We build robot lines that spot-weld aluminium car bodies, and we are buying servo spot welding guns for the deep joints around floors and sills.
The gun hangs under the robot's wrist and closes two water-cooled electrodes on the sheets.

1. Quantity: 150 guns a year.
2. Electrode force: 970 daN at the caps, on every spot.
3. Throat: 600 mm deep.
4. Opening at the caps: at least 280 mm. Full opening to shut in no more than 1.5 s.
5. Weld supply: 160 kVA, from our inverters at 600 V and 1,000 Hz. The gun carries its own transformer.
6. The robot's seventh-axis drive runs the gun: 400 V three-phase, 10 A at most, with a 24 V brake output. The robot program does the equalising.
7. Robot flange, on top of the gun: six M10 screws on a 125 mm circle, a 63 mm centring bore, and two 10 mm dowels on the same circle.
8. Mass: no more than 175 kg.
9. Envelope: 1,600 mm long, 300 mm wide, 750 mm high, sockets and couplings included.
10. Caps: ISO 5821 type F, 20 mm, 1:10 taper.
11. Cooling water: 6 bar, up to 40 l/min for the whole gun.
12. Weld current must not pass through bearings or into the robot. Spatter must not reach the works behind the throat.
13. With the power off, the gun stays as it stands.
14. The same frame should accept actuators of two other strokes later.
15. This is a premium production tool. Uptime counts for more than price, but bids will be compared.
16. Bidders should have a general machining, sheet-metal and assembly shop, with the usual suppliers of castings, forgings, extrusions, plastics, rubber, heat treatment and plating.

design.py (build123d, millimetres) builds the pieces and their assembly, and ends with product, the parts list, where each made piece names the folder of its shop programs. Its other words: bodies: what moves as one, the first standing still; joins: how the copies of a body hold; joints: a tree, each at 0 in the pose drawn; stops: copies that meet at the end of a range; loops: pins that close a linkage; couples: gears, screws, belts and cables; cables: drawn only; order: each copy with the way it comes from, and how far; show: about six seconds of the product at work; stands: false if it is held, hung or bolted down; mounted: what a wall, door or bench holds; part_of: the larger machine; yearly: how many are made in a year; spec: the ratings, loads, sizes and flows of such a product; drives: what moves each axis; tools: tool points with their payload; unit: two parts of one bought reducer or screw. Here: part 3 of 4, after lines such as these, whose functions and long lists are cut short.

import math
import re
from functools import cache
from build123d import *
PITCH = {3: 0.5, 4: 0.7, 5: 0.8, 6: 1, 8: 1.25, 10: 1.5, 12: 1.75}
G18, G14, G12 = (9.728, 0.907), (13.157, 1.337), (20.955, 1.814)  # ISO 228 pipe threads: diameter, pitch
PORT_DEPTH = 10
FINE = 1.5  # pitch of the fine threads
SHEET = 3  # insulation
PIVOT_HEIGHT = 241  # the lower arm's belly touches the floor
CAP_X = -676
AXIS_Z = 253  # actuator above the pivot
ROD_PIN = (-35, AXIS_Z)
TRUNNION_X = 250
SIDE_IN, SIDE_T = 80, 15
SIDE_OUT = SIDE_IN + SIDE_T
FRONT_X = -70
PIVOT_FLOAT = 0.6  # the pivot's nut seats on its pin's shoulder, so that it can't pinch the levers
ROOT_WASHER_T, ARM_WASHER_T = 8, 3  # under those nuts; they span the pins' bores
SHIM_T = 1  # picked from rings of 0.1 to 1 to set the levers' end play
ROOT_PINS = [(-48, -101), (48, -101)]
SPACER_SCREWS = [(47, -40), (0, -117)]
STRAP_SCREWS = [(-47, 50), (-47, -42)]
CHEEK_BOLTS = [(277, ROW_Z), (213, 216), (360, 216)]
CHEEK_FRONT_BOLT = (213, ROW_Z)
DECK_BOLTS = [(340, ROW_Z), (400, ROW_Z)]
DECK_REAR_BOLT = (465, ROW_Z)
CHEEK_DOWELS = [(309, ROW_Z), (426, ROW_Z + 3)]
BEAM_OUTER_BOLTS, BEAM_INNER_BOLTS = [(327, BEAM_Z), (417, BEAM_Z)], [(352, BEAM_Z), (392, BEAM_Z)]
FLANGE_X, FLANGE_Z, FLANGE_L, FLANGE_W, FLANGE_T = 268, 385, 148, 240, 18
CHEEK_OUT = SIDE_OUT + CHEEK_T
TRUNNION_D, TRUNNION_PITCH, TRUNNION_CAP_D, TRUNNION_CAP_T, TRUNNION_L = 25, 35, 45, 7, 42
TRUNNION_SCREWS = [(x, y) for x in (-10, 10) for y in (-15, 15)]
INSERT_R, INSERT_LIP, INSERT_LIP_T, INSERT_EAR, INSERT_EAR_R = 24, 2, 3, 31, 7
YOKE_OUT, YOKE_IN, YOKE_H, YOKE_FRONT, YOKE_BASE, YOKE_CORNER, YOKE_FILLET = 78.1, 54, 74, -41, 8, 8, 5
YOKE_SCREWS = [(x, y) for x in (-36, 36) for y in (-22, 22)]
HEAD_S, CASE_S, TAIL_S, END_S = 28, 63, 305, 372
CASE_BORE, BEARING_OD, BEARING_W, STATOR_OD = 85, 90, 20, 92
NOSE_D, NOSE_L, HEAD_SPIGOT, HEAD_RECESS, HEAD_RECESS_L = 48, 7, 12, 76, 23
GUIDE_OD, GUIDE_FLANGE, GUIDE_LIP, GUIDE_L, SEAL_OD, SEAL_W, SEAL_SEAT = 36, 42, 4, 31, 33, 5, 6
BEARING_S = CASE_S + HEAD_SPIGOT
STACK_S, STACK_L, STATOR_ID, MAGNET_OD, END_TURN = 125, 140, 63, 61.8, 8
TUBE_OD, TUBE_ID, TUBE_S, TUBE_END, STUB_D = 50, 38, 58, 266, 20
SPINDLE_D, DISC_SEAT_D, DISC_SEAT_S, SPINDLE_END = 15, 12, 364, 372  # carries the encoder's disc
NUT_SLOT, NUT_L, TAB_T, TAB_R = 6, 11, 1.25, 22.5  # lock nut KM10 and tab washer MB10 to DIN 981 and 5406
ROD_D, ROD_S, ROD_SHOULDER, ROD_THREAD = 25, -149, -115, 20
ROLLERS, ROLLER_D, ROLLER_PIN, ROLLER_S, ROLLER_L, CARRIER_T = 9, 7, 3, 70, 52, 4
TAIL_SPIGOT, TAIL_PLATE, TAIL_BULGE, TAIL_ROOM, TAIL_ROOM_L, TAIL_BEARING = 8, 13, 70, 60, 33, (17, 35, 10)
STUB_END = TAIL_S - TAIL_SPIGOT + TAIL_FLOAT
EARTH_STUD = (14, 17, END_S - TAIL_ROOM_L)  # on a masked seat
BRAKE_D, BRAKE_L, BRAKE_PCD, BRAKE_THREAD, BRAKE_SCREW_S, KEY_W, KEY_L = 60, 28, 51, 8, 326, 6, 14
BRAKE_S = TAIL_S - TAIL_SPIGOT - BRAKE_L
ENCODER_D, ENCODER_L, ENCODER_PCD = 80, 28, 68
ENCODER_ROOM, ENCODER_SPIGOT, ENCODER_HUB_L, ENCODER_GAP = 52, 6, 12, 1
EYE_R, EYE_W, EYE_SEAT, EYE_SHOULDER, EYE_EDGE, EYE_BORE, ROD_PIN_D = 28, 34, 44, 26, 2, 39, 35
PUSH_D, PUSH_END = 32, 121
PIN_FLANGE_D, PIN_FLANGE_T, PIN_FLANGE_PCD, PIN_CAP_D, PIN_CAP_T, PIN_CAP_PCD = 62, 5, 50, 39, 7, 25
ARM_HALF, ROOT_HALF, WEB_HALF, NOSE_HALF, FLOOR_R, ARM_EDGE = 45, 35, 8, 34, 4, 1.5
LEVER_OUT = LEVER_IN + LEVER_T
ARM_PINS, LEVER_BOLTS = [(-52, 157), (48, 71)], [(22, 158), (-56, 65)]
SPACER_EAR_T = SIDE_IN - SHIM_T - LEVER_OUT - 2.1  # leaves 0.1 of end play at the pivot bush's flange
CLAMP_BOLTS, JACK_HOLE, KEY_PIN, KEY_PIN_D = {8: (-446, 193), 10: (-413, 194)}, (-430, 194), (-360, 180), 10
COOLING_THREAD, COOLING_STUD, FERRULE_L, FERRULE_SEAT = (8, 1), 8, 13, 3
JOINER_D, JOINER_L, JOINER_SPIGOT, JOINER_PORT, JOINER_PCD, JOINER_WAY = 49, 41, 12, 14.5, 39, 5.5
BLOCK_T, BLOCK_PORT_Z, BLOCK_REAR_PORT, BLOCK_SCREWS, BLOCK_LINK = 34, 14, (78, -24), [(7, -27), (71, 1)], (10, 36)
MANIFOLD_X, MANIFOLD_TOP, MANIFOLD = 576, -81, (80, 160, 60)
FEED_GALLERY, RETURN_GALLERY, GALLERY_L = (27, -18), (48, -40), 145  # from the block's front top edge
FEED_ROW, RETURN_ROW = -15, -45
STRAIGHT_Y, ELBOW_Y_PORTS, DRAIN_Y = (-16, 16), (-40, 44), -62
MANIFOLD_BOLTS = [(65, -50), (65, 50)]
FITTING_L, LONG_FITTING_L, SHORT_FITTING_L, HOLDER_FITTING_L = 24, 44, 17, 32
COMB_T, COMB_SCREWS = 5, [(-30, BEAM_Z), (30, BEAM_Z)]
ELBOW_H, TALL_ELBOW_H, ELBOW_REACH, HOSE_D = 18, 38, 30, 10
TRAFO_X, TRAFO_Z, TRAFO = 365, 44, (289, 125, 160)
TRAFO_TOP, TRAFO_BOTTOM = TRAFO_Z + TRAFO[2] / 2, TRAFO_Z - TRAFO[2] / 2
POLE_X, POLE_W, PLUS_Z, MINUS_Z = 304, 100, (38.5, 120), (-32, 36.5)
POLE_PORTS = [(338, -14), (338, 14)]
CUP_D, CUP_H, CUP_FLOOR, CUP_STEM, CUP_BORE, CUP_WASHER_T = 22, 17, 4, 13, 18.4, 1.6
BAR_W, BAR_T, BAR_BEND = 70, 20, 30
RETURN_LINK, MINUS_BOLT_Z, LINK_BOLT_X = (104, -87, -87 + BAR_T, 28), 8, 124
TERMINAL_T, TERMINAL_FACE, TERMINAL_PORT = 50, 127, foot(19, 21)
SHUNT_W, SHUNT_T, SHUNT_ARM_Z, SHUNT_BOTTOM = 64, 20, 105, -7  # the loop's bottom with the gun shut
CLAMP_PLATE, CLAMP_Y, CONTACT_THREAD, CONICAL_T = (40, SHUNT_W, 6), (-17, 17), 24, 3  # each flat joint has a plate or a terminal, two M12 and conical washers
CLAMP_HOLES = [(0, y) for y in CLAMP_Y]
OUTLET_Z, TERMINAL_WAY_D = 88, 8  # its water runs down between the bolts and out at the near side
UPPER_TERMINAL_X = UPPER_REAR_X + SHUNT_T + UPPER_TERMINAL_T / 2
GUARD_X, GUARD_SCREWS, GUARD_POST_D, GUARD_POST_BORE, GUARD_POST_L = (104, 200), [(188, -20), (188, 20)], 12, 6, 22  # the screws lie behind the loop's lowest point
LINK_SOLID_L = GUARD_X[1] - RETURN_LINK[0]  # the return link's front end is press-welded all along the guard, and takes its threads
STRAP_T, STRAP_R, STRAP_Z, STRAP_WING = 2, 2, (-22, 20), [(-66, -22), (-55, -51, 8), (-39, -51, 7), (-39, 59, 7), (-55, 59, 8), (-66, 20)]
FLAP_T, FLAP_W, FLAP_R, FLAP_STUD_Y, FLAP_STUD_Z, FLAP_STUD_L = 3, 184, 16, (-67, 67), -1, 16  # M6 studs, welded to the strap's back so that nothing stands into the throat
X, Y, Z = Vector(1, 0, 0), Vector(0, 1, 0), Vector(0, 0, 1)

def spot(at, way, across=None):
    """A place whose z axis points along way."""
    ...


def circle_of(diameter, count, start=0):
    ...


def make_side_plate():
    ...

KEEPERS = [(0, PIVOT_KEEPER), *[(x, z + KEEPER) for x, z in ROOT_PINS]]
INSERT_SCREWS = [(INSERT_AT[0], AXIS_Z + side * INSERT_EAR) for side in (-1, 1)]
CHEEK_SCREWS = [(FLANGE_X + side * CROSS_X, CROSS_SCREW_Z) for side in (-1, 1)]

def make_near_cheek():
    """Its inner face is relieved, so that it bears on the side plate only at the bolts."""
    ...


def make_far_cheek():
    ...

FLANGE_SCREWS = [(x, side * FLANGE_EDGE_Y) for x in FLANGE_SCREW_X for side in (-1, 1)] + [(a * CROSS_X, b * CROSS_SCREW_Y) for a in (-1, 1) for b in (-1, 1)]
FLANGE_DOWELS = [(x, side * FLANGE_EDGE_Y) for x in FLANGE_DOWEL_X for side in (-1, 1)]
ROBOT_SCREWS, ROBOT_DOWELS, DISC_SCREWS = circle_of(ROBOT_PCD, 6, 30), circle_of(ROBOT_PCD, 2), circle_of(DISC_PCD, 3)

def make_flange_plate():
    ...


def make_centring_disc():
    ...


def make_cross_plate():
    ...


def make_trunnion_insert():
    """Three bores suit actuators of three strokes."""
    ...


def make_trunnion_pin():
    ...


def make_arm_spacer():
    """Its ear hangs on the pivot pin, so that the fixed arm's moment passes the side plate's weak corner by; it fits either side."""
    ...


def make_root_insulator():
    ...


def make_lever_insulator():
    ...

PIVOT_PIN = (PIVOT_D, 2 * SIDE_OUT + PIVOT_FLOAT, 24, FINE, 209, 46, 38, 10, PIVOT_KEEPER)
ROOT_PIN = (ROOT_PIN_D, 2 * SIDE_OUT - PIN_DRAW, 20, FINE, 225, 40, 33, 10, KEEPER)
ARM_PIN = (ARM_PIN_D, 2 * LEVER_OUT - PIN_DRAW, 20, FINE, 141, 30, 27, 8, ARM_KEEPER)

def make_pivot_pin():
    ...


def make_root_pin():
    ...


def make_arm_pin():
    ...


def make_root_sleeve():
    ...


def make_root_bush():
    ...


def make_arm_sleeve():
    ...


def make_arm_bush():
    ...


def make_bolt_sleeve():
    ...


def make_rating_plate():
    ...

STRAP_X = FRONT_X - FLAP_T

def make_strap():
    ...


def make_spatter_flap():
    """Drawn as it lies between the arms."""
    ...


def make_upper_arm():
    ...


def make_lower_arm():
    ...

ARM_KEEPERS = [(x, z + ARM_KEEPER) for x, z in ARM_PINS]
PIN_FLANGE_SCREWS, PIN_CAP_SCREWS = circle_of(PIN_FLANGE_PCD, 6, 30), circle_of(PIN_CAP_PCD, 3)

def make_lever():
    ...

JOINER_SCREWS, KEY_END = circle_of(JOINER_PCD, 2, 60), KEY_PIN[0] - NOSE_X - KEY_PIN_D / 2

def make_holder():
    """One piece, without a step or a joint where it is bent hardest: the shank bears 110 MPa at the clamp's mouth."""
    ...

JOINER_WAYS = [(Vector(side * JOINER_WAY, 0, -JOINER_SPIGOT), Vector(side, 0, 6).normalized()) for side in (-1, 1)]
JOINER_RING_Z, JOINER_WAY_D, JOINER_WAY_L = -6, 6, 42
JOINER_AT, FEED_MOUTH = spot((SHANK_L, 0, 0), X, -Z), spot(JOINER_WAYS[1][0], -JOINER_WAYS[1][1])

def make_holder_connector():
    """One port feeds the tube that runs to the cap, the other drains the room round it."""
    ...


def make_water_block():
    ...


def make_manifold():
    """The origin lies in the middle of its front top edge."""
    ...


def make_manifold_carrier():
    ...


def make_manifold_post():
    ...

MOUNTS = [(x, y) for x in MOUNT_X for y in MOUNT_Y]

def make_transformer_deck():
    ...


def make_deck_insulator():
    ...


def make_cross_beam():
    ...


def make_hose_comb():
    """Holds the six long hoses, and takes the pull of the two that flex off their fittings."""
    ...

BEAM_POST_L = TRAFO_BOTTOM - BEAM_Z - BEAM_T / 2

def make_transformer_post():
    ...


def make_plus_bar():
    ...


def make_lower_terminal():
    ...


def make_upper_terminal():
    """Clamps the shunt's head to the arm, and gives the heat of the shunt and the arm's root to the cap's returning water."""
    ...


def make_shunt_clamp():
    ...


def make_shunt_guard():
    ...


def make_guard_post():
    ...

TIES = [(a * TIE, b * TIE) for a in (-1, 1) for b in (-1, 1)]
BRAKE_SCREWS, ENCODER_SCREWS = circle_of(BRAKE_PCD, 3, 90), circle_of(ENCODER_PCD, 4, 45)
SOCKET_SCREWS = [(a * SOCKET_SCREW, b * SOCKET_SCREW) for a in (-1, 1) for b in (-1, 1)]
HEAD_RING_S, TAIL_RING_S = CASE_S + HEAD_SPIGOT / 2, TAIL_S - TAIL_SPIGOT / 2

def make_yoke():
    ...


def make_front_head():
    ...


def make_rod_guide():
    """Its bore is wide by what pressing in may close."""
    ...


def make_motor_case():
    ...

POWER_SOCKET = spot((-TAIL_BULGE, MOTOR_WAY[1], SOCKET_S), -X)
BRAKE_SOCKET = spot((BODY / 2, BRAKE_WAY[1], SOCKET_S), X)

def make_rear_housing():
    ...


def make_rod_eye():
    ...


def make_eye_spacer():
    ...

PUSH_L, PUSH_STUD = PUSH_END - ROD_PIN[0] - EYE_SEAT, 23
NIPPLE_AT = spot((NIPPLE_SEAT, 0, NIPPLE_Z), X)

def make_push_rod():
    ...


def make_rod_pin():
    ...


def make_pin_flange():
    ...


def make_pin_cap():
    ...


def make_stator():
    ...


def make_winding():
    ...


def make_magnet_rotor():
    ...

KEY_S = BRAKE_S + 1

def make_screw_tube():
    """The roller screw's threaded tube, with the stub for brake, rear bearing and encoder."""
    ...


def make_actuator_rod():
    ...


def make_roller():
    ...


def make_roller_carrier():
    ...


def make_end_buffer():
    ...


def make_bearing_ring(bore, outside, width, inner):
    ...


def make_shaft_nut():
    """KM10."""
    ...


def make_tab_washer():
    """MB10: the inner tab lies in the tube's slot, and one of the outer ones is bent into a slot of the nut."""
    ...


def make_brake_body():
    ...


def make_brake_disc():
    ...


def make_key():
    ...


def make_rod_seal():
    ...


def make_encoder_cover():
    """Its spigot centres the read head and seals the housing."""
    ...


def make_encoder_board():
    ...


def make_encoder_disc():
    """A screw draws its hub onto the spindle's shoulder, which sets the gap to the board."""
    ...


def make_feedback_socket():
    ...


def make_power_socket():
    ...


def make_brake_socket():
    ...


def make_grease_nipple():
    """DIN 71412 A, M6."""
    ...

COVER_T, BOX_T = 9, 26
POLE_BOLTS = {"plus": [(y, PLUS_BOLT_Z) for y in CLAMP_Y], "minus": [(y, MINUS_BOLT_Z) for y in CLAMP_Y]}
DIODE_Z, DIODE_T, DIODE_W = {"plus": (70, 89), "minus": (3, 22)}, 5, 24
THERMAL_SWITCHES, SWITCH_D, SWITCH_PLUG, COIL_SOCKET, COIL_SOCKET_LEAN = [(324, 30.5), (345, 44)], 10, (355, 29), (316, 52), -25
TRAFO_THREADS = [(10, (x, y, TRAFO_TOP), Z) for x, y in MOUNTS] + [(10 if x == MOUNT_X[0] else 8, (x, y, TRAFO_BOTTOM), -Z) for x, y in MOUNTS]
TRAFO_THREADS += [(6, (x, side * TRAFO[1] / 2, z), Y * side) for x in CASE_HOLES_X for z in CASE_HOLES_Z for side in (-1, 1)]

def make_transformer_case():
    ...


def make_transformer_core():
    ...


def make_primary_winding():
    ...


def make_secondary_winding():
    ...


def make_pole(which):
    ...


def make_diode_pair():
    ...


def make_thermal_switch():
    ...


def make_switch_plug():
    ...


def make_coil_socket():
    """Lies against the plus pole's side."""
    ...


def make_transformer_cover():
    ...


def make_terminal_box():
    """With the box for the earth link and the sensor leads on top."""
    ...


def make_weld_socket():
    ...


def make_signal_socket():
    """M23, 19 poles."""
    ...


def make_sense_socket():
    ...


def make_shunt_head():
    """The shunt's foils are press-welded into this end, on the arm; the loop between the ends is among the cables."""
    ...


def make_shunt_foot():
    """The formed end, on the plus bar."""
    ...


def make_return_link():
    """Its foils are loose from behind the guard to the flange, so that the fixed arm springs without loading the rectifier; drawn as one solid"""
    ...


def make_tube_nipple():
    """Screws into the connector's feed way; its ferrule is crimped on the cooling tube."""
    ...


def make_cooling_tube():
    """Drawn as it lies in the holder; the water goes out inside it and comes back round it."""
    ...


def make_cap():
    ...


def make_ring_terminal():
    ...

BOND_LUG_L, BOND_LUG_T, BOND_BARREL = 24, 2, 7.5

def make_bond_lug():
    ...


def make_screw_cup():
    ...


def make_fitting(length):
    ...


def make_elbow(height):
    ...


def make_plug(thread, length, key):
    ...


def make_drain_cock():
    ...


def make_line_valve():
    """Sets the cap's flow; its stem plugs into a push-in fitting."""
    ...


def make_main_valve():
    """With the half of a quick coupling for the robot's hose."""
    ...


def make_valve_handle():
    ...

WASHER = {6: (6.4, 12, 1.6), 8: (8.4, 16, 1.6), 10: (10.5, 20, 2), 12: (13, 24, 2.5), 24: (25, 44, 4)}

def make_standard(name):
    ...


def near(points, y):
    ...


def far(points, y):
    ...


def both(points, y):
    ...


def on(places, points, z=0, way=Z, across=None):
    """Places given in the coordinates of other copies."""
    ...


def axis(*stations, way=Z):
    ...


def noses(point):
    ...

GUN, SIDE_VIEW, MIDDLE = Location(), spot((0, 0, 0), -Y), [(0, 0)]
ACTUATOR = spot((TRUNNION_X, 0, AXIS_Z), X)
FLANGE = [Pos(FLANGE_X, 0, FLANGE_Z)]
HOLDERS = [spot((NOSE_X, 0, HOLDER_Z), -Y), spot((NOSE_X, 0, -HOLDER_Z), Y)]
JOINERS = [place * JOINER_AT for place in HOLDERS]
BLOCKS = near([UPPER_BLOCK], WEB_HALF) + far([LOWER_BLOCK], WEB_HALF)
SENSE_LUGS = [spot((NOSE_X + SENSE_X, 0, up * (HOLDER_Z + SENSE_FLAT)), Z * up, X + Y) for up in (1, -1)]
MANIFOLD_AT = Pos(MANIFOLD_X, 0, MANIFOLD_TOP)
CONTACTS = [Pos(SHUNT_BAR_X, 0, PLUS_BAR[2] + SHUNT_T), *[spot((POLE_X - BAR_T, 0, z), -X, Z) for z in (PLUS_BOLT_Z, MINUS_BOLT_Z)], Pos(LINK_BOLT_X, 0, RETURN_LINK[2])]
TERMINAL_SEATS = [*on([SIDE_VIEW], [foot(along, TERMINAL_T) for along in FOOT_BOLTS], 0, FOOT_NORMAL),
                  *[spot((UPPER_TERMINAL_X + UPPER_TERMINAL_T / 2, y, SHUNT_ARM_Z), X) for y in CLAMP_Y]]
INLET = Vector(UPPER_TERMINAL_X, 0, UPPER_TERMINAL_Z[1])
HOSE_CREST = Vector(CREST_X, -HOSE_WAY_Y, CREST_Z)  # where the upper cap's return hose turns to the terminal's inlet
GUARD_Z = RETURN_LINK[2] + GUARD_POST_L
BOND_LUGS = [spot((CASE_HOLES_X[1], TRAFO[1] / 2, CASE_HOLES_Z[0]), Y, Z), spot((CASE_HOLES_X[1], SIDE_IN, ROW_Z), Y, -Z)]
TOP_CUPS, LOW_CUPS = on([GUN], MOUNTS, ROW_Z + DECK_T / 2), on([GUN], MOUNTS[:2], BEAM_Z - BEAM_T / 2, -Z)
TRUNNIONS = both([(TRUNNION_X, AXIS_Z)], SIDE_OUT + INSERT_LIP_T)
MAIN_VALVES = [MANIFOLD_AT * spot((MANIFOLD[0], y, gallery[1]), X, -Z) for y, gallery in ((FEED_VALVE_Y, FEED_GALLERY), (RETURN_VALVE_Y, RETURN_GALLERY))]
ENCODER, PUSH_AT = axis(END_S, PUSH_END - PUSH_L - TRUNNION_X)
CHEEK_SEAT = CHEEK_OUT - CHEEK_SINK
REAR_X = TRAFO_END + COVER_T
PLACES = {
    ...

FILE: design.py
    "Transformer post": on([GUN], MOUNTS[:2], TRAFO_BOTTOM - BEAM_POST_L),
    "Plus bar": [SIDE_VIEW],
    "Lower terminal": [SIDE_VIEW],
    "Upper terminal": [SIDE_VIEW],
    "Shunt clamp": CONTACTS,
    "Shunt guard": [Pos(0, 0, GUARD_Z)],
    "Guard post": on([GUN], GUARD_SCREWS, RETURN_LINK[2]),
    "Yoke": [ACTUATOR],
    "Front head": [ACTUATOR],
    "Rod guide": axis(HEAD_S - NOSE_L),
    "Motor case": axis(CASE_S),
    "Rear housing": [ACTUATOR],
    "Rod eye": near([ROD_PIN], 0),
    "Eye spacer": both([ROD_PIN], EYE_W / 2 + 0.2),
    "Push rod": [PUSH_AT],
    "Rod pin": near([ROD_PIN], 0),
    "Pin flange": both([ROD_PIN], LEVER_OUT),
    "Pin cap": both([ROD_PIN], LEVER_OUT + PIN_FLANGE_T),
    "Stator": axis(STACK_S),
    "Stator winding": axis(STACK_S),
    "Magnet rotor": axis(STACK_S),
    "Screw tube": [ACTUATOR],
    "Actuator rod": [ACTUATOR],
    "Roller": on([ACTUATOR], circle_of(TUBE_ID - ROLLER_D, ROLLERS), ROLLER_S + 6),
    "Roller carrier": axis(ROLLER_S - CARRIER_T, ROLLER_S + ROLLER_L),
    "End buffer": axis(TUBE_END - 12),
    "Thrust bearing inner ring": axis(BEARING_S + BEARING_W, BEARING_S),
    "Thrust bearing outer ring": axis(BEARING_S + BEARING_W, BEARING_S),
    "Rear bearing inner ring": axis(STUB_END),
    "Rear bearing outer ring": axis(STUB_END),
    "Shaft nut": axis(BEARING_S - TAB_T, way=-Z),
    "Tab washer": axis(BEARING_S, way=-Z),
    "Brake body": axis(BRAKE_S),
    "Brake disc": axis(BRAKE_S),
    "Brake key": on([ACTUATOR], [(0, STUB_D / 2 - 0.5)], KEY_S),
    "Rod seal": axis(HEAD_S - NOSE_L - GUIDE_LIP + SEAL_SEAT - SEAL_W),
    "Encoder cover": [ENCODER],
    "Encoder board": axis(DISC_SEAT_S + ENCODER_HUB_L + ENCODER_GAP),
    "Encoder disc": axis(DISC_SEAT_S),
    "Feedback socket": [ENCODER * spot((-ENCODER_D / 2, 0, ENCODER_L / 2), -X)],
    "Power socket": [ACTUATOR * POWER_SOCKET],
    "Brake socket": [ACTUATOR * BRAKE_SOCKET],
    "Grease nipple": [PUSH_AT * NIPPLE_AT],
    "Transformer case": [GUN],
    "Transformer core": [GUN],
    "Primary winding": [Pos(0, -23.5, 0), Pos(0, 23.5, 0)],
    "Secondary winding": [GUN],
    "Plus pole": [GUN],
    "Minus pole": [GUN],
    "Diode pair": [Pos((POLE_X + 1 + TRAFO_X) / 2, side * (POLE_W - DIODE_W - 1) / 2, z) for heights in DIODE_Z.values() for z in heights for side in (-1, 1)],
    "Thermal switch": near(THERMAL_SWITCHES, POLE_W / 2),
    "Switch plug": near([SWITCH_PLUG], POLE_W / 2),
    "Coil socket": [spot((COIL_SOCKET[0], -POLE_W / 2 - 8, COIL_SOCKET[1]), Z.rotate(Axis.Y, COIL_SOCKET_LEAN), Y)],
    "Transformer cover": [GUN],
    "Terminal box": [GUN],
    "Weld socket": [spot((REAR_X + BOX_T, 0, TRAFO_Z - 4), X)],
    "Signal socket": [spot((REAR_X, -35, 100), X)],
    "Sense socket": [spot((TRAFO_X, 56.5, 70), -X)],
    "Shunt head": [SIDE_VIEW],
    "Shunt foot": [SIDE_VIEW],
    "Return link": [SIDE_VIEW],
    "Tube nipple": [place * FEED_MOUTH for place in JOINERS],
    "Cooling tube": HOLDERS,
    "Cap": [spot((CAP_X, 0, 0), Z), spot((CAP_X, 0, 0), -Z)],
    "Sense lug": SENSE_LUGS,
    "Earth lug": [ACTUATOR * spot(EARTH_STUD, Z, -X)],
    "Bond lug": BOND_LUGS,
    "Screw cup": TOP_CUPS + LOW_CUPS,
    "Holder fitting": on(JOINERS, [(-JOINER_PORT, 0), (JOINER_PORT, 0)], JOINER_L, across=Y),
    "Block fitting": on(BLOCKS, MIDDLE, BLOCK_PORT_Z, -X),
    "Short fitting": on(BLOCKS, [BLOCK_REAR_PORT], BLOCK_PORT_Z, X),
    "Block plug": on(BLOCKS, [BLOCK_LINK], BLOCK_PORT_Z, Y - X),
    "Line valve": on(BLOCKS[:1], [(-FITTING_L, 0)], BLOCK_PORT_Z, -X),
    "Terminal elbow": [*both([TERMINAL_PORT], BAR_W / 2), spot(INLET, Z, HOSE_CREST - INLET), spot((UPPER_TERMINAL_X, -SHUNT_W / 2, OUTLET_Z), -Y, Z)],
    "Transformer elbow": on([GUN], POLE_PORTS, MINUS_Z[0], -Z),
    "Manifold fitting": [MANIFOLD_AT * spot((0, y, z), -X) for y in STRAIGHT_Y for z in (FEED_ROW, RETURN_ROW)],
    "Manifold elbow": [MANIFOLD_AT * spot((0, y, z), -X, (0, math.copysign(lean, y), 1)) for y in ELBOW_Y_PORTS for z, lean in ((FEED_ROW, 0.6), (RETURN_ROW, 1.1))],
    "Gallery plug": [MANIFOLD_AT * spot((x, -MANIFOLD[1] / 2, z), -Y) for x, z in (FEED_GALLERY, RETURN_GALLERY)],
    "Vent plug": [MANIFOLD_AT * spot((0, DRAIN_Y, FEED_ROW), -X)],
    "Drain cock": [MANIFOLD_AT * spot((0, DRAIN_Y, RETURN_ROW), -X)],
    "Main valve": MAIN_VALVES,
    "Return handle": MAIN_VALVES[1:],
    "Feed handle": MAIN_VALVES[:1],
}

# Screws in tapped holes, thin nuts and the studs of push rod and tube nipples are locked with threadlocker; the faces that carry weld current are silver plated and greased.
# The M12 bolts of the weld circuit take 70 N m, which flattens their washers; the transformer's M10 take 25 N m, which their cups bear.
# The root pins' nuts take 150 N m and the arm pins' 60 N m, which the rims of their heads bear; a spanner holds the flats meanwhile.
CONICAL = f"conical spring washer 13 x 29 x {CONICAL_T}, DIN 6796, for M12"
STANDARD = {  # name: the standard part, and its places
    "Pivot bush": ("flanged composite bush 35 x 39 x 26, flange 47", both(MIDDLE, LEVER_OUT)),
    "Trunnion bush": ("flanged composite bush 25 x 28 x 21.5, flange 35", both([(TRUNNION_X, AXIS_Z)], YOKE_OUT)),
    "Eye bush": ("wrapped composite bush 35 x 39 x 30", near([ROD_PIN], -15)),
    "Pivot shim": ("shim ring 35 x 45 x 1, steel, DIN 988", both(MIDDLE, SIDE_IN - SPACER_EAR_T - SHIM_T)),
    "Pivot washer": ("ISO7089 M24", far(MIDDLE, SIDE_OUT + PIVOT_FLOAT)),
    "Pivot nut": ("ISO4035 M24x1.5", far(MIDDLE, SIDE_OUT + PIVOT_FLOAT + WASHER[24][2])),
    "Root washer": (f"thick washer 21 x 44 x {ROOT_WASHER_T}, steel, DIN 7349", far(ROOT_PINS, SIDE_OUT)),
    "Root nut": ("ISO10511 M20x1.5", far(ROOT_PINS, SIDE_OUT + ROOT_WASHER_T)),
    "Keeper screw": ("ISO4762 M8x14", near(KEEPERS, SIDE_OUT)),
    "Spacer screw": ("ISO4762 M8x30", both(SPACER_SCREWS, SIDE_OUT)),
    "Arm pin washer": (f"small washer 21 x 34 x {ARM_WASHER_T}, steel, ISO 7092", far(ARM_PINS, LEVER_OUT)),
    "Arm pin nut": ("ISO4035 M20x1.5", far(ARM_PINS, LEVER_OUT + ARM_WASHER_T)),
    "Arm keeper screw": ("ISO4762 M8x16", near(ARM_KEEPERS, LEVER_OUT)),
    "Lever bolt": ("ISO4017 M10x140", near(LEVER_BOLTS, LEVER_OUT)),
    "Lever washer": ("ISO7089 M10", far(LEVER_BOLTS, LEVER_OUT)),
    "Lever nut": ("ISO10511 M10", far(LEVER_BOLTS, LEVER_OUT + WASHER[10][2])),
    "Front clamp bolt": ("ISO4017 M8x80", near(noses(CLAMP_BOLTS[8]), NOSE_HALF)),
    "Front clamp washer": ("ISO7089 M8", far(noses(CLAMP_BOLTS[8]), NOSE_HALF)),
    "Front clamp nut": ("ISO10511 M8", far(noses(CLAMP_BOLTS[8]), NOSE_HALF + WASHER[8][2])),
    "Rear clamp bolt": ("ISO4017 M10x85", near(noses(CLAMP_BOLTS[10]), NOSE_HALF)),
    "Rear clamp washer": ("ISO7089 M10", far(noses(CLAMP_BOLTS[10]), NOSE_HALF)),
    "Rear clamp nut": ("ISO10511 M10", far(noses(CLAMP_BOLTS[10]), NOSE_HALF + WASHER[10][2])),
    "Key pin": ("slotted spring pin ISO 8752 10 x 60, heavy duty", near(noses(KEY_PIN), -30)),
    "Connector ring": ("ORING 25x2", on(JOINERS, MIDDLE, JOINER_RING_Z)),
    "Connector screw": ("ISO4762 M5x50", on(JOINERS, JOINER_SCREWS, JOINER_L)),
    "Sense screw": ("ISO4762 M4x8", on(SENSE_LUGS, MIDDLE, 0.8)),
    "Block screw": ("ISO4762 M5x35", on(BLOCKS, BLOCK_SCREWS, BLOCK_T - 8)),
    "Terminal washer": (CONICAL, TERMINAL_SEATS),
    "Terminal bolt": ("ISO4762 M12x70", on(TERMINAL_SEATS, MIDDLE, CONICAL_T)),
    "Contact washer": (CONICAL, on(CONTACTS, CLAMP_HOLES, CLAMP_PLATE[2])),
    "Contact bolt": ("ISO4762 M12x50", on(CONTACTS, CLAMP_HOLES, CLAMP_PLATE[2] + CONICAL_T)),
    "Guard screw": ("ISO7380 M5x35", on([GUN], GUARD_SCREWS, GUARD_Z + SHEET)),
    "Cup washer": (f"small washer 10.5 x 18 x {CUP_WASHER_T}, steel, ISO 7092", on(TOP_CUPS + LOW_CUPS, MIDDLE, CUP_FLOOR)),
    "Transformer top bolt": ("ISO4762 M10x45", on(TOP_CUPS, MIDDLE, CUP_FLOOR + CUP_WASHER_T)),
    "Transformer bottom bolt": ("ISO4762 M10x80", on(LOW_CUPS, MIDDLE, CUP_FLOOR + CUP_WASHER_T)),
    "Bond washer": ("ISO7089 M6", on(BOND_LUGS, MIDDLE, BOND_LUG_T)),
    "Bond screw": ("ISO4762 M6x14", on(BOND_LUGS, MIDDLE, BOND_LUG_T + WASHER[6][2])),
    "Comb washer": (f"large washer 6.4 x 18 x {WASHER[6][2]}, steel, ISO 7093", on(PLACES["Hose comb"], COMB_SCREWS, 0, -Z)),
    "Comb screw": ("ISO7380 M6x16", on(PLACES["Hose comb"], COMB_SCREWS, -WASHER[6][2], -Z)),
    "Frame washer": ("ISO7089 M12", both([DECK_REAR_BOLT, *BEAM_OUTER_BOLTS], SIDE_OUT)),
    "Frame bolt": ("ISO4762 M12x40", both([DECK_REAR_BOLT, *BEAM_OUTER_BOLTS], SIDE_OUT + WASHER[12][2])),
    "Beam washer": ("ISO7089 M10", both(BEAM_INNER_BOLTS, SIDE_OUT)),
    "Beam bolt": ("ISO4762 M10x35", both(BEAM_INNER_BOLTS, SIDE_OUT + WASHER[10][2])),
    "Cheek dowel": ("ISO2338 10x35", both(CHEEK_DOWELS[:1], SIDE_IN) + both(CHEEK_DOWELS[1:], CHEEK_OUT - 35)),
    "Cheek washer": ("ISO7089 M10", both(CHEEK_BOLTS + DECK_BOLTS, CHEEK_SEAT)),

    "Cheek bolt": ("ISO4762 M10x30", both(CHEEK_BOLTS, CHEEK_SEAT + WASHER[10][2])),
    "Deck bolt": ("ISO4762 M10x50", both(DECK_BOLTS, CHEEK_SEAT + WASHER[10][2])),
    "Cheek front washer": ("ISO7089 M12", both([CHEEK_FRONT_BOLT], CHEEK_SEAT)),
    "Cheek front bolt": ("ISO4762 M12x30", both([CHEEK_FRONT_BOLT], CHEEK_SEAT + WASHER[12][2])),
    "Cross plate screw": ("ISO4762 M8x25", both(CHEEK_SCREWS, CHEEK_OUT - 8)),
    "Flange screw": ("ISO4762 M8x25", on(FLANGE, FLANGE_SCREWS, FLANGE_T - 9)),
    "Flange dowel": ("ISO2338 8x24", on(FLANGE, FLANGE_DOWELS, -12)),
    "Disc screw": ("ISO4762 M5x12", on(FLANGE, DISC_SCREWS, FLANGE_T - 5)),
    "Robot dowel": ("ISO2338 10x24", on(FLANGE, ROBOT_DOWELS, FLANGE_T - 14)),
    "Robot screw": ("ISO4762 M10x25", on(FLANGE, ROBOT_SCREWS, 10.5, -Z)),
    "Insert screw": ("ISO7380 M6x16", both(INSERT_SCREWS, SIDE_OUT + INSERT_LIP_T)),
    "Trunnion screw": ("ISO4762 M5x16", on(TRUNNIONS, TRUNNION_SCREWS, TRUNNION_CAP_T)),
    "Pin flange screw": ("ISO4762 M5x16", on(PLACES["Pin flange"], PIN_FLANGE_SCREWS, PIN_FLANGE_T)),
    "Pin cap screw": ("ISO4762 M4x12", on(PLACES["Pin cap"], PIN_CAP_SCREWS, PIN_CAP_T - 4)),
    "Rod nut": ("ISO4035 M20x1.5", axis(PUSH_END - TRUNNION_X)),
    "Yoke screw": ("ISO4762 M10x35", on([ACTUATOR], YOKE_SCREWS, YOKE_BASE, -Z)),
    "Head screw": ("ISO4762 M8x45", on([ACTUATOR], TIES, HEAD_S + 9, -Z)),
    "Housing screw": ("ISO4762 M8x30", on([ACTUATOR], TIES, TAIL_S + TAIL_PLATE)),
    "Head ring": ("ORING 87x2", axis(HEAD_RING_S)),
    "Housing ring": ("ORING 89x2", axis(TAIL_RING_S)),
    "Cover ring": ("ORING 57x2", axis(END_S - ENCODER_SPIGOT / 2)),
    "Brake screw": ("ISO4762 M4x35", on([ACTUATOR], BRAKE_SCREWS, BRAKE_SCREW_S)),
    "Spindle screw": ("ISO4762 M5x12", axis(DISC_SEAT_S + ENCODER_HUB_L)),
    "Encoder screw": ("ISO4762 M4x25", on([ENCODER], ENCODER_SCREWS, ENCODER_L - 9)),
    "Socket screw": ("ISO4762 M3x10", on(PLACES["Power socket"], SOCKET_SCREWS, 3)),
    "Earth screw": ("ISO4762 M4x8", on(PLACES["Earth lug"], MIDDLE, 0.8)),
    "Carrier screw": ("ISO4762 M8x50", on([GUN], MOUNTS[2:], MANIFOLD_TOP + 9, -Z)),
    "Manifold screw": ("ISO4762 M8x65", on([MANIFOLD_AT], MANIFOLD_BOLTS, 9 - MANIFOLD[2], -Z)),
    "Strap screw": ("ISO4762 M6x14", both(STRAP_SCREWS, SIDE_OUT + STRAP_T)),
    "Flap washer": ("ISO7089 M6", [spot((FRONT_X, y, FLAP_STUD_Z), X) for y in FLAP_STUD_Y]),
    "Flap nut": ("ISO10511 M6", [spot((FRONT_X + WASHER[6][2], y, FLAP_STUD_Z), X) for y in FLAP_STUD_Y]),
}
PLACES |= {name: places for name, (_, places) in STANDARD.items()}
LIFT = Pos(0, 0, PIVOT_HEIGHT)


def placed(name, piece=None):
    return [LIFT * place * (piece or make_standard(STANDARD[name][0])) for place in PLACES[name]]


if __name__ == "__main__":
    assembly = Compound(children=[
        *placed("Side plate", make_side_plate()),  # Side plate
        *placed("Near cheek", make_near_cheek()),  # Near cheek
        *placed("Far cheek", make_far_cheek()),  # Far cheek
        *placed("Flange plate", make_flange_plate()),  # Flange plate
        *placed("Centring disc", make_centring_disc()),  # Centring disc
        *placed("Cross plate", make_cross_plate()),  # Cross plate
        *placed("Trunnion insert", make_trunnion_insert()),  # Trunnion insert
        *placed("Trunnion pin", make_trunnion_pin()),  # Trunnion pin
        *placed("Arm spacer", make_arm_spacer()),  # Arm spacer
        *placed("Root insulator", make_root_insulator()),  # Root insulator
        *placed("Root sleeve", make_root_sleeve()),  # Root sleeve
        *placed("Root bush", make_root_bush()),  # Root bush
        *placed("Root pin", make_root_pin()),  # Root pin
        *placed("Pivot pin", make_pivot_pin()),  # Pivot pin
        *placed("Rating plate", make_rating_plate()),  # Rating plate
        *placed("Strap", make_strap()),  # Strap
        *placed("Spatter flap", make_spatter_flap()),  # Spatter flap
        *placed("Upper arm", make_upper_arm()),  # Upper arm
        *placed("Lower arm", make_lower_arm()),  # Lower arm
        *placed("Lever", make_lever()),  # Lever
        *placed("Lever insulator", make_lever_insulator()),  # Lever insulator
        *placed("Arm sleeve", make_arm_sleeve()),  # Arm sleeve
        *placed("Arm bush", make_arm_bush()),  # Arm bush
        *placed("Bolt sleeve", make_bolt_sleeve()),  # Bolt sleeve
        *placed("Arm pin", make_arm_pin()),  # Arm pin
        *placed("Holder", make_holder()),  # Holder
        *placed("Holder connector", make_holder_connector()),  # Holder connector
        *placed("Water block", make_water_block()),  # Water block
        *placed("Manifold", make_manifold()),  # Manifold
        *placed("Manifold carrier", make_manifold_carrier()),  # Manifold carrier
        *placed("Manifold post", make_manifold_post()),  # Manifold post
        *placed("Transformer deck", make_transformer_deck()),  # Transformer deck
        *placed("Deck insulator", make_deck_insulator()),  # Deck insulator
        *placed("Cross beam", make_cross_beam()),  # Cross beam
        *placed("Hose comb", make_hose_comb()),  # Hose comb
        *placed("Transformer post", make_transformer_post()),  # Transformer post
        *placed("Plus bar", make_plus_bar()),  # Plus bar
        *placed("Lower terminal", make_lower_terminal()),  # Lower terminal
        *placed("Upper terminal", make_upper_terminal()),  # Upper terminal
        *placed("Shunt clamp", make_shunt_clamp()),  # Shunt clamp
        *placed("Shunt guard", make_shunt_guard()),  # Shunt guard
        *placed("Guard post", make_guard_post()),  # Guard post
        *placed("Yoke", make_yoke()),  # Yoke
        *placed("Front head", make_front_head()),  # Front head
        *placed("Rod guide", make_rod_guide()),  # Rod guide
        *placed("Motor case", make_motor_case()),  # Motor case
        *placed("Rear housing", make_rear_housing()),  # Rear housing
        *placed("Rod eye", make_rod_eye()),  # Rod eye
        *placed("Eye spacer", make_eye_spacer()),  # Eye spacer
        *placed("Push rod", make_push_rod()),  # Push rod
        *placed("Rod pin", make_rod_pin()),  # Rod pin
        *placed("Pin flange", make_pin_flange()),  # Pin flange
        *placed("Pin cap", make_pin_cap()),  # Pin cap
        *placed("Stator", make_stator()),  # Stator
        *placed("Stator winding", make_winding()),  # Stator winding
        *placed("Magnet rotor", make_magnet_rotor()),  # Magnet rotor
        *placed("Screw tube", make_screw_tube()),  # Screw tube
        *placed("Actuator rod", make_actuator_rod()),  # Actuator rod
        *placed("Roller", make_roller()),  # Roller
        *placed("Roller carrier", make_roller_carrier()),  # Roller carrier
        *placed("End buffer", make_end_buffer()),  # End buffer
        *placed("Thrust bearing inner ring", make_bearing_ring(TUBE_OD, BEARING_OD, BEARING_W, True)),  # Thrust bearing inner ring
        *placed("Thrust bearing outer ring", make_bearing_ring(TUBE_OD, BEARING_OD, BEARING_W, False)),  # Thrust bearing outer ring
        *placed("Rear bearing inner ring", make_bearing_ring(*TAIL_BEARING, True)),  # Rear bearing inner ring
        *placed("Rear bearing outer ring", make_bearing_ring(*TAIL_BEARING, False)),  # Rear bearing outer ring
        *placed("Shaft nut", make_shaft_nut()),  # Shaft nut
        *placed("Tab washer", make_tab_washer()),  # Tab washer
        *placed("Brake body", make_brake_body()),  # Brake body
        *placed("Brake disc", make_brake_disc()),  # Brake disc
        *placed("Brake key", make_key()),  # Brake key
        *placed("Rod seal", make_rod_seal()),  # Rod seal
        *placed("Encoder cover", make_encoder_cover()),  # Encoder cover
        *placed("Encoder board", make_encoder_board()),  # Encoder board
        *placed("Encoder disc", make_encoder_disc()),  # Encoder disc
        *placed("Feedback socket", make_feedback_socket()),  # Feedback socket
        *placed("Power socket", make_power_socket()),  # Power socket
        *placed("Brake socket", make_brake_socket()),  # Brake socket
        *placed("Grease nipple", make_grease_nipple()),  # Grease nipple
        *placed("Transformer case", make_transformer_case()),  # Transformer case
        *placed("Transformer core", make_transformer_core()),  # Transformer core
        *placed("Primary winding", make_primary_winding()),  # Primary winding
        *placed("Secondary winding", make_secondary_winding()),  # Secondary winding
        *placed("Plus pole", make_pole("plus")),  # Plus pole
        *placed("Minus pole", make_pole("minus")),  # Minus pole
        *placed("Diode pair", make_diode_pair()),  # Diode pair
        *placed("Thermal switch", make_thermal_switch()),  # Thermal switch
        *placed("Switch plug", make_switch_plug()),  # Switch plug
        *placed("Coil socket", make_coil_socket()),  # Coil socket
        *placed("Transformer cover", make_transformer_cover()),  # Transformer cover
        *placed("Terminal box", make_terminal_box()),  # Terminal box
        *placed("Weld socket", make_weld_socket()),  # Weld socket
        *placed("Signal socket", make_signal_socket()),  # Signal socket
        *placed("Sense socket", make_sense_socket()),  # Sense socket
        *placed("Shunt head", make_shunt_head()),  # Shunt head
        *placed("Shunt foot", make_shunt_foot()),  # Shunt foot
        *placed("Return link", make_return_link()),  # Return link
        *placed("Tube nipple", make_tube_nipple()),  # Tube nipple
        *placed("Cooling tube", make_cooling_tube()),  # Cooling tube
        *placed("Cap", make_cap()),  # Cap
        *placed("Sense lug", make_ring_terminal()),  # Sense lug
        *placed("Earth lug", make_ring_terminal()),  # Earth lug
        *placed("Bond lug", make_bond_lug()),  # Bond lug
        *placed("Screw cup", make_screw_cup()),  # Screw cup
        *placed("Holder fitting", make_fitting(HOLDER_FITTING_L)),  # Holder fitting
        *placed("Block fitting", make_fitting(FITTING_L)),  # Block fitting
        *placed("Short fitting", make_fitting(SHORT_FITTING_L)),  # Short fitting
        *placed("Block plug", make_plug(G18, 8, 5)),  # Block plug
        *placed("Line valve", make_line_valve()),  # Line valve
        *placed("Terminal elbow", make_elbow(ELBOW_H)),  # Terminal elbow
        *placed("Transformer elbow", make_elbow(ELBOW_H)),  # Transformer elbow
        *placed("Manifold fitting", make_fitting(LONG_FITTING_L)),  # Manifold fitting
        *placed("Manifold elbow", make_elbow(TALL_ELBOW_H)),  # Manifold elbow
        *placed("Gallery plug", make_plug(G12, 10, 10)),  # Gallery plug
        *placed("Vent plug", make_plug(G18, 8, 5)),  # Vent plug
        *placed("Drain cock", make_drain_cock()),  # Drain cock
        *placed("Main valve", make_main_valve()),  # Main valve
        *placed("Return handle", make_valve_handle()),  # Return handle
        *placed("Feed handle", make_valve_handle()),  # Feed handle
        *placed("Pivot bush"),  # Pivot bush
        *placed("Trunnion bush"),  # Trunnion bush
        *placed("Eye bush"),  # Eye bush
        *placed("Pivot shim"),  # Pivot shim
        *placed("Pivot washer"),  # Pivot washer
        *placed("Pivot nut"),  # Pivot nut
        *placed("Root washer"),  # Root washer
        *placed("Root nut"),  # Root nut
        *placed("Keeper screw"),  # Keeper screw
        *placed("Spacer screw"),  # Spacer screw
        *placed("Arm pin washer"),  # Arm pin washer
        *placed("Arm pin nut"),  # Arm pin nut
        *placed("Arm keeper screw"),  # Arm keeper screw
        *placed("Lever bolt"),  # Lever bolt
        *placed("Lever washer"),  # Lever washer
        *placed("Lever nut"),  # Lever nut
        *placed("Front clamp bolt"),  # Front clamp bolt
        *placed("Front clamp washer"),  # Front clamp washer
        *placed("Front clamp nut"),  # Front clamp nut
        *placed("Rear clamp bolt"),  # Rear clamp bolt
        *placed("Rear clamp washer"),  # Rear clamp washer
        *placed("Rear clamp nut"),  # Rear clamp nut
        *placed("Key pin"),  # Key pin
        *placed("Connector ring"),  # Connector ring
        *placed("Connector screw"),  # Connector screw
        *placed("Sense screw"),  # Sense screw
        *placed("Block screw"),  # Block screw
        *placed("Terminal washer"),  # Terminal washer
        *placed("Terminal bolt"),  # Terminal bolt
        *placed("Contact washer"),  # Contact washer
        *placed("Contact bolt"),  # Contact bolt
        *placed("Guard screw"),  # Guard screw
        *placed("Cup washer"),  # Cup washer
        *placed("Transformer top bolt"),  # Transformer top bolt
        *placed("Transformer bottom bolt"),  # Transformer bottom bolt
        *placed("Bond washer"),  # Bond washer
        *placed("Bond screw"),  # Bond screw
        *placed("Comb washer"),  # Comb washer
        *placed("Comb screw"),  # Comb screw
        *placed("Frame washer"),  # Frame washer
        *placed("Frame bolt"),  # Frame bolt
        *placed("Beam washer"),  # Beam washer
        *placed("Beam bolt"),  # Beam bolt
        *placed("Cheek dowel"),  # Cheek dowel
        *placed("Cheek washer"),  # Cheek washer
        *placed("Cheek bolt"),  # Cheek bolt
        *placed("Deck bolt"),  # Deck bolt
        *placed("Cheek front washer"),  # Cheek front washer
        *placed("Cheek front bolt"),  # Cheek front bolt
        *placed("Cross plate screw"),  # Cross plate screw
        *placed("Flange screw"),  # Flange screw
        *placed("Flange dowel"),  # Flange dowel
        *placed("Disc screw"),  # Disc screw
        *placed("Robot dowel"),  # Robot dowel
        *placed("Robot screw"),  # Robot screw
        *placed("Insert screw"),  # Insert screw
        *placed("Trunnion screw"),  # Trunnion screw
        *placed("Pin flange screw"),  # Pin flange screw
        *placed("Pin cap screw"),  # Pin cap screw
        *placed("Rod nut"),  # Rod nut
        *placed("Yoke screw"),  # Yoke screw
        *placed("Head screw"),  # Head screw
        *placed("Housing screw"),  # Housing screw
        *placed("Head ring"),  # Head ring
        *placed("Housing ring"),  # Housing ring
        *placed("Cover ring"),  # Cover ring
        *placed("Brake screw"),  # Brake screw
        *placed("Spindle screw"),  # Spindle screw
        *placed("Encoder screw"),  # Encoder screw
        *placed("Socket screw"),  # Socket screw
        *placed("Earth screw"),  # Earth screw
        *placed("Carrier screw"),  # Carrier screw
        *placed("Manifold screw"),  # Manifold screw
        *placed("Strap screw"),  # Strap screw
        *placed("Flap washer"),  # Flap washer
        *placed("Flap nut"),  # Flap nut
    ])


# ======== The product
def every(*names):
    return [f"{name}-{k + 1}" for name in names for k in range(len(PLACES[name]))]


def half(which, *names):
    """The first (0) or second (1) half of the copies: near and far side, or upper and lower arm."""
    return [copy for name in names for copy in every(name)[which * len(PLACES[name]) // 2:][:len(PLACES[name]) // 2]]


def place_of(copy):
    name, _, number = copy.rpartition("-")
    return PLACES[name][int(number) - 1]


def tidy(vector):
    return [round(v, 3) + 0 for v in vector]


def point(x, y, z):
    return tidy((x, y, z + PIVOT_HEIGHT))


def put(copies, way, travel):
    return {"put": [copies] if isinstance(copies, str) else copies, "from": tidy(way), "travel": travel}


def fit(copies, travel):
    """Steps that bring each copy in along its own axis."""
    ways = {}
    for copy in every(copies) if isinstance(copies, str) else copies:
        ways.setdefault(tuple(tidy(place_of(copy).z_axis.direction)), []).append(copy)
    return [put(together, way, travel) for way, together in ways.items()]


def fit_each(copies, travel):
    return [step for copy in copies for step in fit([copy], travel)]


def contact(k):
    """Steps that bolt up one of the CONTACTS."""
    return [*fit([f"Shunt clamp-{k + 1}"], 20), *fit(every("Contact washer")[2 * k:][:2], 20), *fit(every("Contact bolt")[2 * k:][:2], 55)]


def made(name, material, finish, **more):
    return {name: {"folder": name.lower().replace(" ", "_"), "material": material, "finish": finish, **more}}


def bought(name, sold_as, material, finish, grams, *threads):
    return {name: {"bought": sold_as, "material": material, "finish": finish, "grams": grams, **({"threads": list(threads)} if threads else {})}}


def thread(male, size, start, way, length):
    d, pitch = size if isinstance(size, tuple) else (size, PITCH[size])
    return {"male": male, "d": d, "pitch": pitch, "from": tidy(start), "to": tidy(Vector(start) + way * length)}


def pin_thread(pin):
    _, plain, d, pitch, length = pin[:5]
    return [thread(True, (d, pitch), (0, 0, -length), Z, length - plain - 4)]


ALU, HARD_ALU, STEEL, PIN_STEEL, BRASS, LAMINATE = "aluminium 6061-T6", "aluminium 7075-T6", "steel C45", "alloy steel 42CrMo4", "brass C360", "phenolic laminate"
GREEN, COPPER = "#2e9e5b plastic", "copper"
MOTOR = "frameless servo motor 92 x 140, bore 50, 13.4 N m, 34 N m peak, 3000 rpm, 400 V, class F, N42SH magnets, with thermistor"
SCREW = "inverted planetary roller screw 24 x 2.5, stroke 137, dynamic rating 65 kN, thrust 35 kN at most, with rod bored for grease"
BRAKE = "spring-applied servo holding brake 3 N m, 24 V 12 W, bore 20, 60 x 28, three M4 in its back"
CODER = "inductive absolute kit encoder 19 bit, multi-turn, 5 V, hub 12, gap 1 +-0.4, with cover and 10-pole socket"
TRANSFORMER = "MFDC welding transformer 160 kVA, 600 V 1000 Hz to 12.3 V DC, 8.8 kA, water-cooled, with rectifier, earth link, thermal switches and current coil"
SHUNT = "laminated copper shunt 64 x 20, 1280 mm2, 8.8 kA, press-welded and silver-plated ends"
COOLING = "cooling tube PTFE 7 x 5 with crimped brass nipple M8x1, cut to length"
TAIL_BALLS = "deep groove ball bearing 6003-2Z, 17 x 35 x 10"
THRUST_BEARING = "angular contact ball bearing 7210 B-2RS-UO, sealed, 50 x 90 x 20, matched for pairs without play"  # the two stand back to back
G14_STUD, M20 = thread(True, G14, (0, 0, 0), -Z, 7), (ROD_THREAD, FINE)

PIECES = {
    **made("Side plate", HARD_ALU, "aluminium"),
    **made("Near cheek", ALU, "aluminium"),
    **made("Far cheek", ALU, "aluminium"),
    **made("Flange plate", STEEL, "phosphated steel"),
    **made("Centring disc", STEEL, "blackened steel"),
    **made("Cross plate", ALU, "aluminium"),
    **made("Trunnion insert", STEEL, "nickel"),
    **made("Trunnion pin", PIN_STEEL, "nickel"),
    **made("Arm spacer", STEEL, "nickel"),
    **made("Root insulator", LAMINATE, GREEN),
    **made("Root sleeve", LAMINATE, GREEN),
    **made("Root bush", PIN_STEEL, "blackened steel"),
    **made("Root pin", PIN_STEEL, "nickel", threads=pin_thread(ROOT_PIN)),
    **made("Pivot pin", PIN_STEEL, "nickel", threads=pin_thread(PIVOT_PIN)),
    **made("Rating plate", "aluminium 5052-H32", "aluminium"),
    **made("Strap", "stainless steel 304", "stainless steel", threads=[thread(True, 6, (STRAP_X, y, FLAP_STUD_Z), X, FLAP_STUD_L) for y in FLAP_STUD_Y]),
    **made("Spatter flap", "silicone", "#6b3414 rubber"),
    **made("Upper arm", HARD_ALU, "aluminium"),
    **made("Lower arm", HARD_ALU, "aluminium"),
    **made("Lever", HARD_ALU, "aluminium"),
    **made("Lever insulator", LAMINATE, GREEN),
    **made("Arm sleeve", LAMINATE, GREEN),
    **made("Arm bush", PIN_STEEL, "blackened steel"),
    **made("Bolt sleeve", LAMINATE, GREEN),
    **made("Arm pin", PIN_STEEL, "nickel", threads=pin_thread(ARM_PIN)),
    **made("Holder", COPPER, COPPER),  # CuCr1Zr bar EN 12163 CW106C (ISO 5182 A2/2), bought solution-annealed and bent soft, then aged to 270 MPa yield
    **made("Holder connector", BRASS, "brass", threads=[thread(False, COOLING_THREAD, *JOINER_WAYS[1], COOLING_STUD + 1)]),
    **made("Water block", BRASS, "brass"),
    **made("Manifold", BRASS, "brass"),
    **made("Manifold carrier", ALU, "aluminium"),
    **made("Manifold post", ALU, "aluminium"),
    **made("Transformer deck", ALU, "aluminium"),
    **made("Deck insulator", LAMINATE, GREEN),
    **made("Cross beam", ALU, "aluminium"),
    **made("Hose comb", "acetal (POM)", "black plastic"),
    **made("Transformer post", LAMINATE, GREEN),
    **made("Plus bar", COPPER, COPPER),
    **made("Lower terminal", COPPER, COPPER),
    **made("Shunt clamp", "stainless steel 304", "stainless steel"),
    **made("Shunt guard", LAMINATE, GREEN),
    **made("Guard post", LAMINATE, GREEN),
    **made("Yoke", HARD_ALU, "aluminium"),
    **made("Front head", ALU, "black anodised"),
    **made("Rod guide", "phosphor bronze", "bronze"),
    **made("Motor case", "aluminium 6063-T6", "aluminium"),
    **made("Rear housing", ALU, "black anodised"),
    **made("Rod eye", PIN_STEEL, "nickel", threads=[thread(False, M20, (EYE_SEAT, 0, 0), -X, EYE_SEAT - EYE_BORE / 2)]),
    **made("Eye spacer", STEEL, "nickel"),
    **made("Push rod", PIN_STEEL, "chrome", threads=[thread(True, M20, (0, 0, -PUSH_STUD), Z, PUSH_STUD - 3), thread(False, M20, (0, 0, PUSH_L), -Z, 26)]),
    **made("Rod pin", PIN_STEEL, "steel"),
    **made("Pin flange", STEEL, "nickel"),
    **made("Pin cap", STEEL, "nickel"),
    **made("Upper terminal", COPPER, COPPER),
    **bought("Stator", MOTOR, "laminated silicon steel", "steel", 2450),
    **bought("Stator winding", MOTOR, "copper, potted", COPPER, 1200),
    **bought("Magnet rotor", MOTOR, "steel ring with neodymium magnets", "blackened steel", 1010),
    **bought("Screw tube", SCREW, "bearing steel", "steel", 1700, thread(True, (TUBE_OD, FINE), (0, 0, TUBE_S), Z, BEARING_S - TUBE_S), thread(False, 5, (0, 0, SPINDLE_END), -Z, 11)),
    **bought("Actuator rod", SCREW, "bearing steel", "chrome", 1000, thread(True, M20, (0, 0, ROD_S), Z, ROD_SHOULDER - ROD_S)),
    **bought("Roller", SCREW, "bearing steel", "steel", 15),
    **bought("Roller carrier", SCREW, "brass", "brass", 19),
    **bought("End buffer", SCREW, "rubber NBR", "black rubber", 6),
    **bought("Thrust bearing inner ring", THRUST_BEARING, "bearing steel", "steel", 170),
    **bought("Thrust bearing outer ring", THRUST_BEARING, "bearing steel", "steel", 300),
    **bought("Rear bearing inner ring", TAIL_BALLS, "bearing steel", "steel", 14),
    **bought("Rear bearing outer ring", TAIL_BALLS, "bearing steel", "steel", 27),
    **bought("Shaft nut", "shaft lock nut KM10, M50x1.5", "steel", "steel", 140, thread(False, (TUBE_OD, FINE), (0, 0, 0), Z, NUT_L)),
    **bought("Tab washer", "tab washer MB10, DIN 5406, 50 x 74 x 1.25", "steel", "steel", 16),
    **bought("Brake body", BRAKE, "steel", "zinc steel", 400, *[thread(False, 4, (x, y, BRAKE_L), -Z, BRAKE_THREAD) for x, y in BRAKE_SCREWS]),
    **bought("Brake disc", BRAKE, "steel hub with linings", "blackened steel", 65),
    **bought("Brake key", "parallel key DIN 6885 B 6 x 6 x 14", "steel", "steel", 4),
    **bought("Rod seal", "press-in wiper seal 25 x 33 x 5, rubber-cased lip", "rubber NBR", "black rubber", 2),
    **bought("Encoder cover", CODER, "PBT", "#a01820 plastic", 110),
    **bought("Encoder board", CODER, "FR4", "green", 15),
    **bought("Encoder disc", CODER, "aluminium hub, etched scale", "aluminium", 12),
    **bought("Feedback socket", CODER, "zinc", "black plastic", 30),
    **bought("Power socket", "motor power socket MS3102 18-10P, 4 poles, 500 V 23 A, with gasket", "aluminium", "nickel", 45),
    **bought("Brake socket", "panel socket M12, 4 poles, 60 V 4 A, M16x1.5 thread", "brass", "nickel", 18, thread(True, (16, FINE), (0, 0, 0), -Z, 7)),
    **bought("Grease nipple", "cone-head grease nipple M6x1, form A", "zinc steel", "zinc steel", 3.1, thread(True, 6, (0, 0, 0), -Z, 5.5)),
    **bought("Transformer case", TRANSFORMER, "aluminium, potted", "#9b9592 paint", 6500, *[thread(False, d, at, -way, 20) for d, at, way in TRAFO_THREADS]),
    **bought("Transformer core", TRANSFORMER, "electrical steel", "steel", 9800),
    **bought("Primary winding", TRANSFORMER, COPPER, COPPER, 1800),
    **bought("Secondary winding", TRANSFORMER, COPPER, COPPER, 2200),
    **bought("Plus pole", TRANSFORMER, COPPER, COPPER, 3500, *[thread(False, 12, (POLE_X, y, z), X, CONTACT_THREAD) for y, z in POLE_BOLTS["plus"]]),
    **bought("Minus pole", TRANSFORMER, COPPER, COPPER, 2900, *[thread(False, 12, (POLE_X, y, z), X, CONTACT_THREAD) for y, z in POLE_BOLTS["minus"]],
             *[thread(False, G14, (x, y, MINUS_Z[0]), Z, PORT_DEPTH) for x, y in POLE_PORTS]),
    **bought("Diode pair", TRANSFORMER, "silicon between copper discs", "black plastic", 60),
    **bought("Thermal switch", TRANSFORMER, "stainless steel", "stainless steel", 3),
    **bought("Switch plug", TRANSFORMER, "PA6", "blue plastic", 2),
    **bought("Coil socket", TRANSFORMER, "PA6", "grey plastic", 5),
    **bought("Transformer cover", TRANSFORMER, "glass-epoxy", "black plastic", 300),
    **bought("Terminal box", TRANSFORMER, "aluminium", "aluminium", 330),
    **bought("Weld socket", TRANSFORMER, "PA6, silvered copper pins", "black plastic", 750),
    **bought("Signal socket", TRANSFORMER, "brass", "nickel", 45),
    **bought("Sense socket", TRANSFORMER, "PA6", "blue plastic", 30),
    **bought("Shunt head", SHUNT, COPPER, COPPER, 405),
    **bought("Shunt foot", SHUNT, COPPER, COPPER, 710),

    **bought("Return link", f"laminated copper link 64 x 20, 1280 mm2, 8.8 kA, angled, 0.3 foils, press-welded and silver-plated ends, the front one {LINK_SOLID_L} long", COPPER, COPPER, 3100,
             *[thread(False, 5, (x, RETURN_LINK[2], y), -Y, 12) for x, y in GUARD_SCREWS]),
    **bought("Tube nipple", COOLING, "brass", "brass", 6, thread(True, COOLING_THREAD, (0, 0, 0), -Z, COOLING_STUD)),
    **bought("Cooling tube", COOLING, "PTFE", "white plastic", 16),
    **bought("Cap", "electrode cap ISO 5821 F0-20-22, taper 1:10, CuCr1Zr to ISO 5182 A2/2", "copper alloy CuCr1Zr, aged", COPPER, 38),
    **bought("Sense lug", "insulated lug with raised barrel, M4 eye, 1 mm2", COPPER, "red plastic", 1),
    **bought("Earth lug", "insulated lug with raised barrel, M4 eye, 1.5 mm2", COPPER, "red plastic", 1),
    **bought("Bond lug", "bare ring terminal 16 mm2, M6", "copper, tinned", "tin", 4.9),
    **bought("Screw cup", "insulating cup for M10 cap screws, with stem", "glass-epoxy", "black plastic", 7),
    **bought("Holder fitting", "push-in water fitting G1/4, 10 mm hose, 32 long, 16 bar", "brass", "nickel", 38, G14_STUD),
    **bought("Block fitting", "push-in water fitting G1/4, 10 mm hose, 24 long, 16 bar", "brass", "nickel", 30, G14_STUD),
    **bought("Short fitting", "push-in water fitting G1/4, 10 mm hose, 17 long, 16 bar", "brass", "nickel", 22, G14_STUD),
    **bought("Manifold fitting", "push-in water fitting G1/4, 10 mm hose, 44 long, 16 bar", "brass", "nickel", 52, G14_STUD),
    **bought("Terminal elbow", "push-in water elbow G1/4, 10 mm hose, swivelling, 16 bar", "brass", "nickel", 60, G14_STUD),
    **bought("Transformer elbow", "push-in water elbow G1/4, 10 mm hose, swivelling, 16 bar", "brass", "nickel", 60, G14_STUD),
    **bought("Manifold elbow", "push-in water elbow G1/4, 10 mm hose, extended, swivelling, 16 bar", "brass", "nickel", 75, G14_STUD),
    **bought("Block plug", "screw plug DIN906 R1/8, brass", "brass", "brass", 4, thread(True, G18, (0, 0, 0), -Z, 8)),
    **bought("Vent plug", "screw plug DIN906 R1/8, brass", "brass", "brass", 4, thread(True, G18, (0, 0, 0), -Z, 8)),
    **bought("Gallery plug", "screw plug DIN906 R1/2, brass", "brass", "brass", 25, thread(True, G12, (0, 0, 0), -Z, 10)),
    **bought("Drain cock", "drain cock G1/8, 16 bar", "brass", "nickel", 28, thread(True, G18, (0, 0, 0), -Z, 7)),
    **bought("Line valve", "plug-in flow valve, 10 mm stem and hose, 16 bar", "POM", "#12a553 plastic", 14),
    **bought("Main valve", "ball valve G1/2 with quick coupling, 16 bar", "brass", "nickel", 520, thread(True, G12, (0, 0, 0), -Z, 12)),
    **bought("Return handle", "ball valve G1/2 with quick coupling, 16 bar", "PA6", "red plastic", 12),
    **bought("Feed handle", "ball valve G1/2 with quick coupling, 16 bar", "PA6", "#12a553 plastic", 12),
    **{name: {"bought": part, **({"finish": "zinc steel"} if part.startswith(("ISO4762", "ISO7380")) else {})} for name, (part, _) in STANDARD.items()},
}
PIECES["Cooling tube"]["flexible"] = True
for name, grams in {"Pivot bush": 53, "Trunnion bush": 24, "Eye bush": 52}.items():
    PIECES[name] |= {"material": "steel", "finish": "tin-plated steel", "grams": grams}
for name, grams in {"Pivot shim": 4.9, "Key pin": 22, "Terminal washer": 12.4, "Contact washer": 12.4}.items():
    PIECES[name] |= {"material": "spring steel", "finish": "steel", "grams": grams}
for name, grams in {"Comb washer": 2.8, "Cup washer": 2.1, "Root washer": 74, "Arm pin washer": 13.2}.items():
    PIECES[name] |= {"material": "steel", "finish": "zinc steel", "grams": grams}

ARM_KIT = ("Holder", "Tube nipple", "Cooling tube", "Holder connector", "Connector ring", "Connector screw", "Holder fitting", "Cap", "Key pin", "Front clamp bolt", "Front clamp washer", "Front clamp nut",
           "Rear clamp bolt", "Rear clamp washer", "Rear clamp nut", "Sense lug", "Sense screw", "Water block", "Block screw", "Block fitting", "Short fitting", "Block plug")
TRANSFORMER_PARTS = [copy for name, piece in PIECES.items() if piece.get("bought") == TRANSFORMER for copy in every(name)]
BODIES = {
    "frame": every("Side plate"),
    "upper arm": [*half(0, *ARM_KIT), *half(1, "Terminal washer", "Terminal bolt", "Terminal elbow"),
                  *every("Upper arm", "Shunt head", "Upper terminal", "Lever", "Lever insulator", "Arm sleeve", "Arm bush", "Bolt sleeve", "Arm pin", "Arm pin washer", "Arm pin nut", "Arm keeper screw", "Lever bolt", "Lever washer", "Lever nut",
                         "Pivot bush", "Line valve", "Rod pin", "Pin flange", "Pin flange screw", "Pin cap", "Pin cap screw")],
    "actuator": every("Motor case", "Front head", "Rear housing", "Yoke", "Trunnion bush", "Rod guide", "Rod seal", "Stator", "Stator winding", "Thrust bearing outer ring", "Rear bearing outer ring",
                      "Brake body", "Encoder cover", "Encoder board", "Feedback socket", "Power socket", "Brake socket", "Yoke screw", "Head screw", "Housing screw", "Head ring", "Housing ring",
                      "Cover ring", "Brake screw", "Encoder screw", "Socket screw", "Earth lug", "Earth screw"),
    "rod": every("Actuator rod", "Roller", "Roller carrier", "Rod nut", "Push rod", "Grease nipple", "Rod eye", "Eye bush", "Eye spacer"),
    "rotor": every("Screw tube", "Magnet rotor", "Thrust bearing inner ring", "Rear bearing inner ring", "Shaft nut", "Tab washer", "Brake disc", "Brake key", "Encoder disc", "Spindle screw", "End buffer"),
}
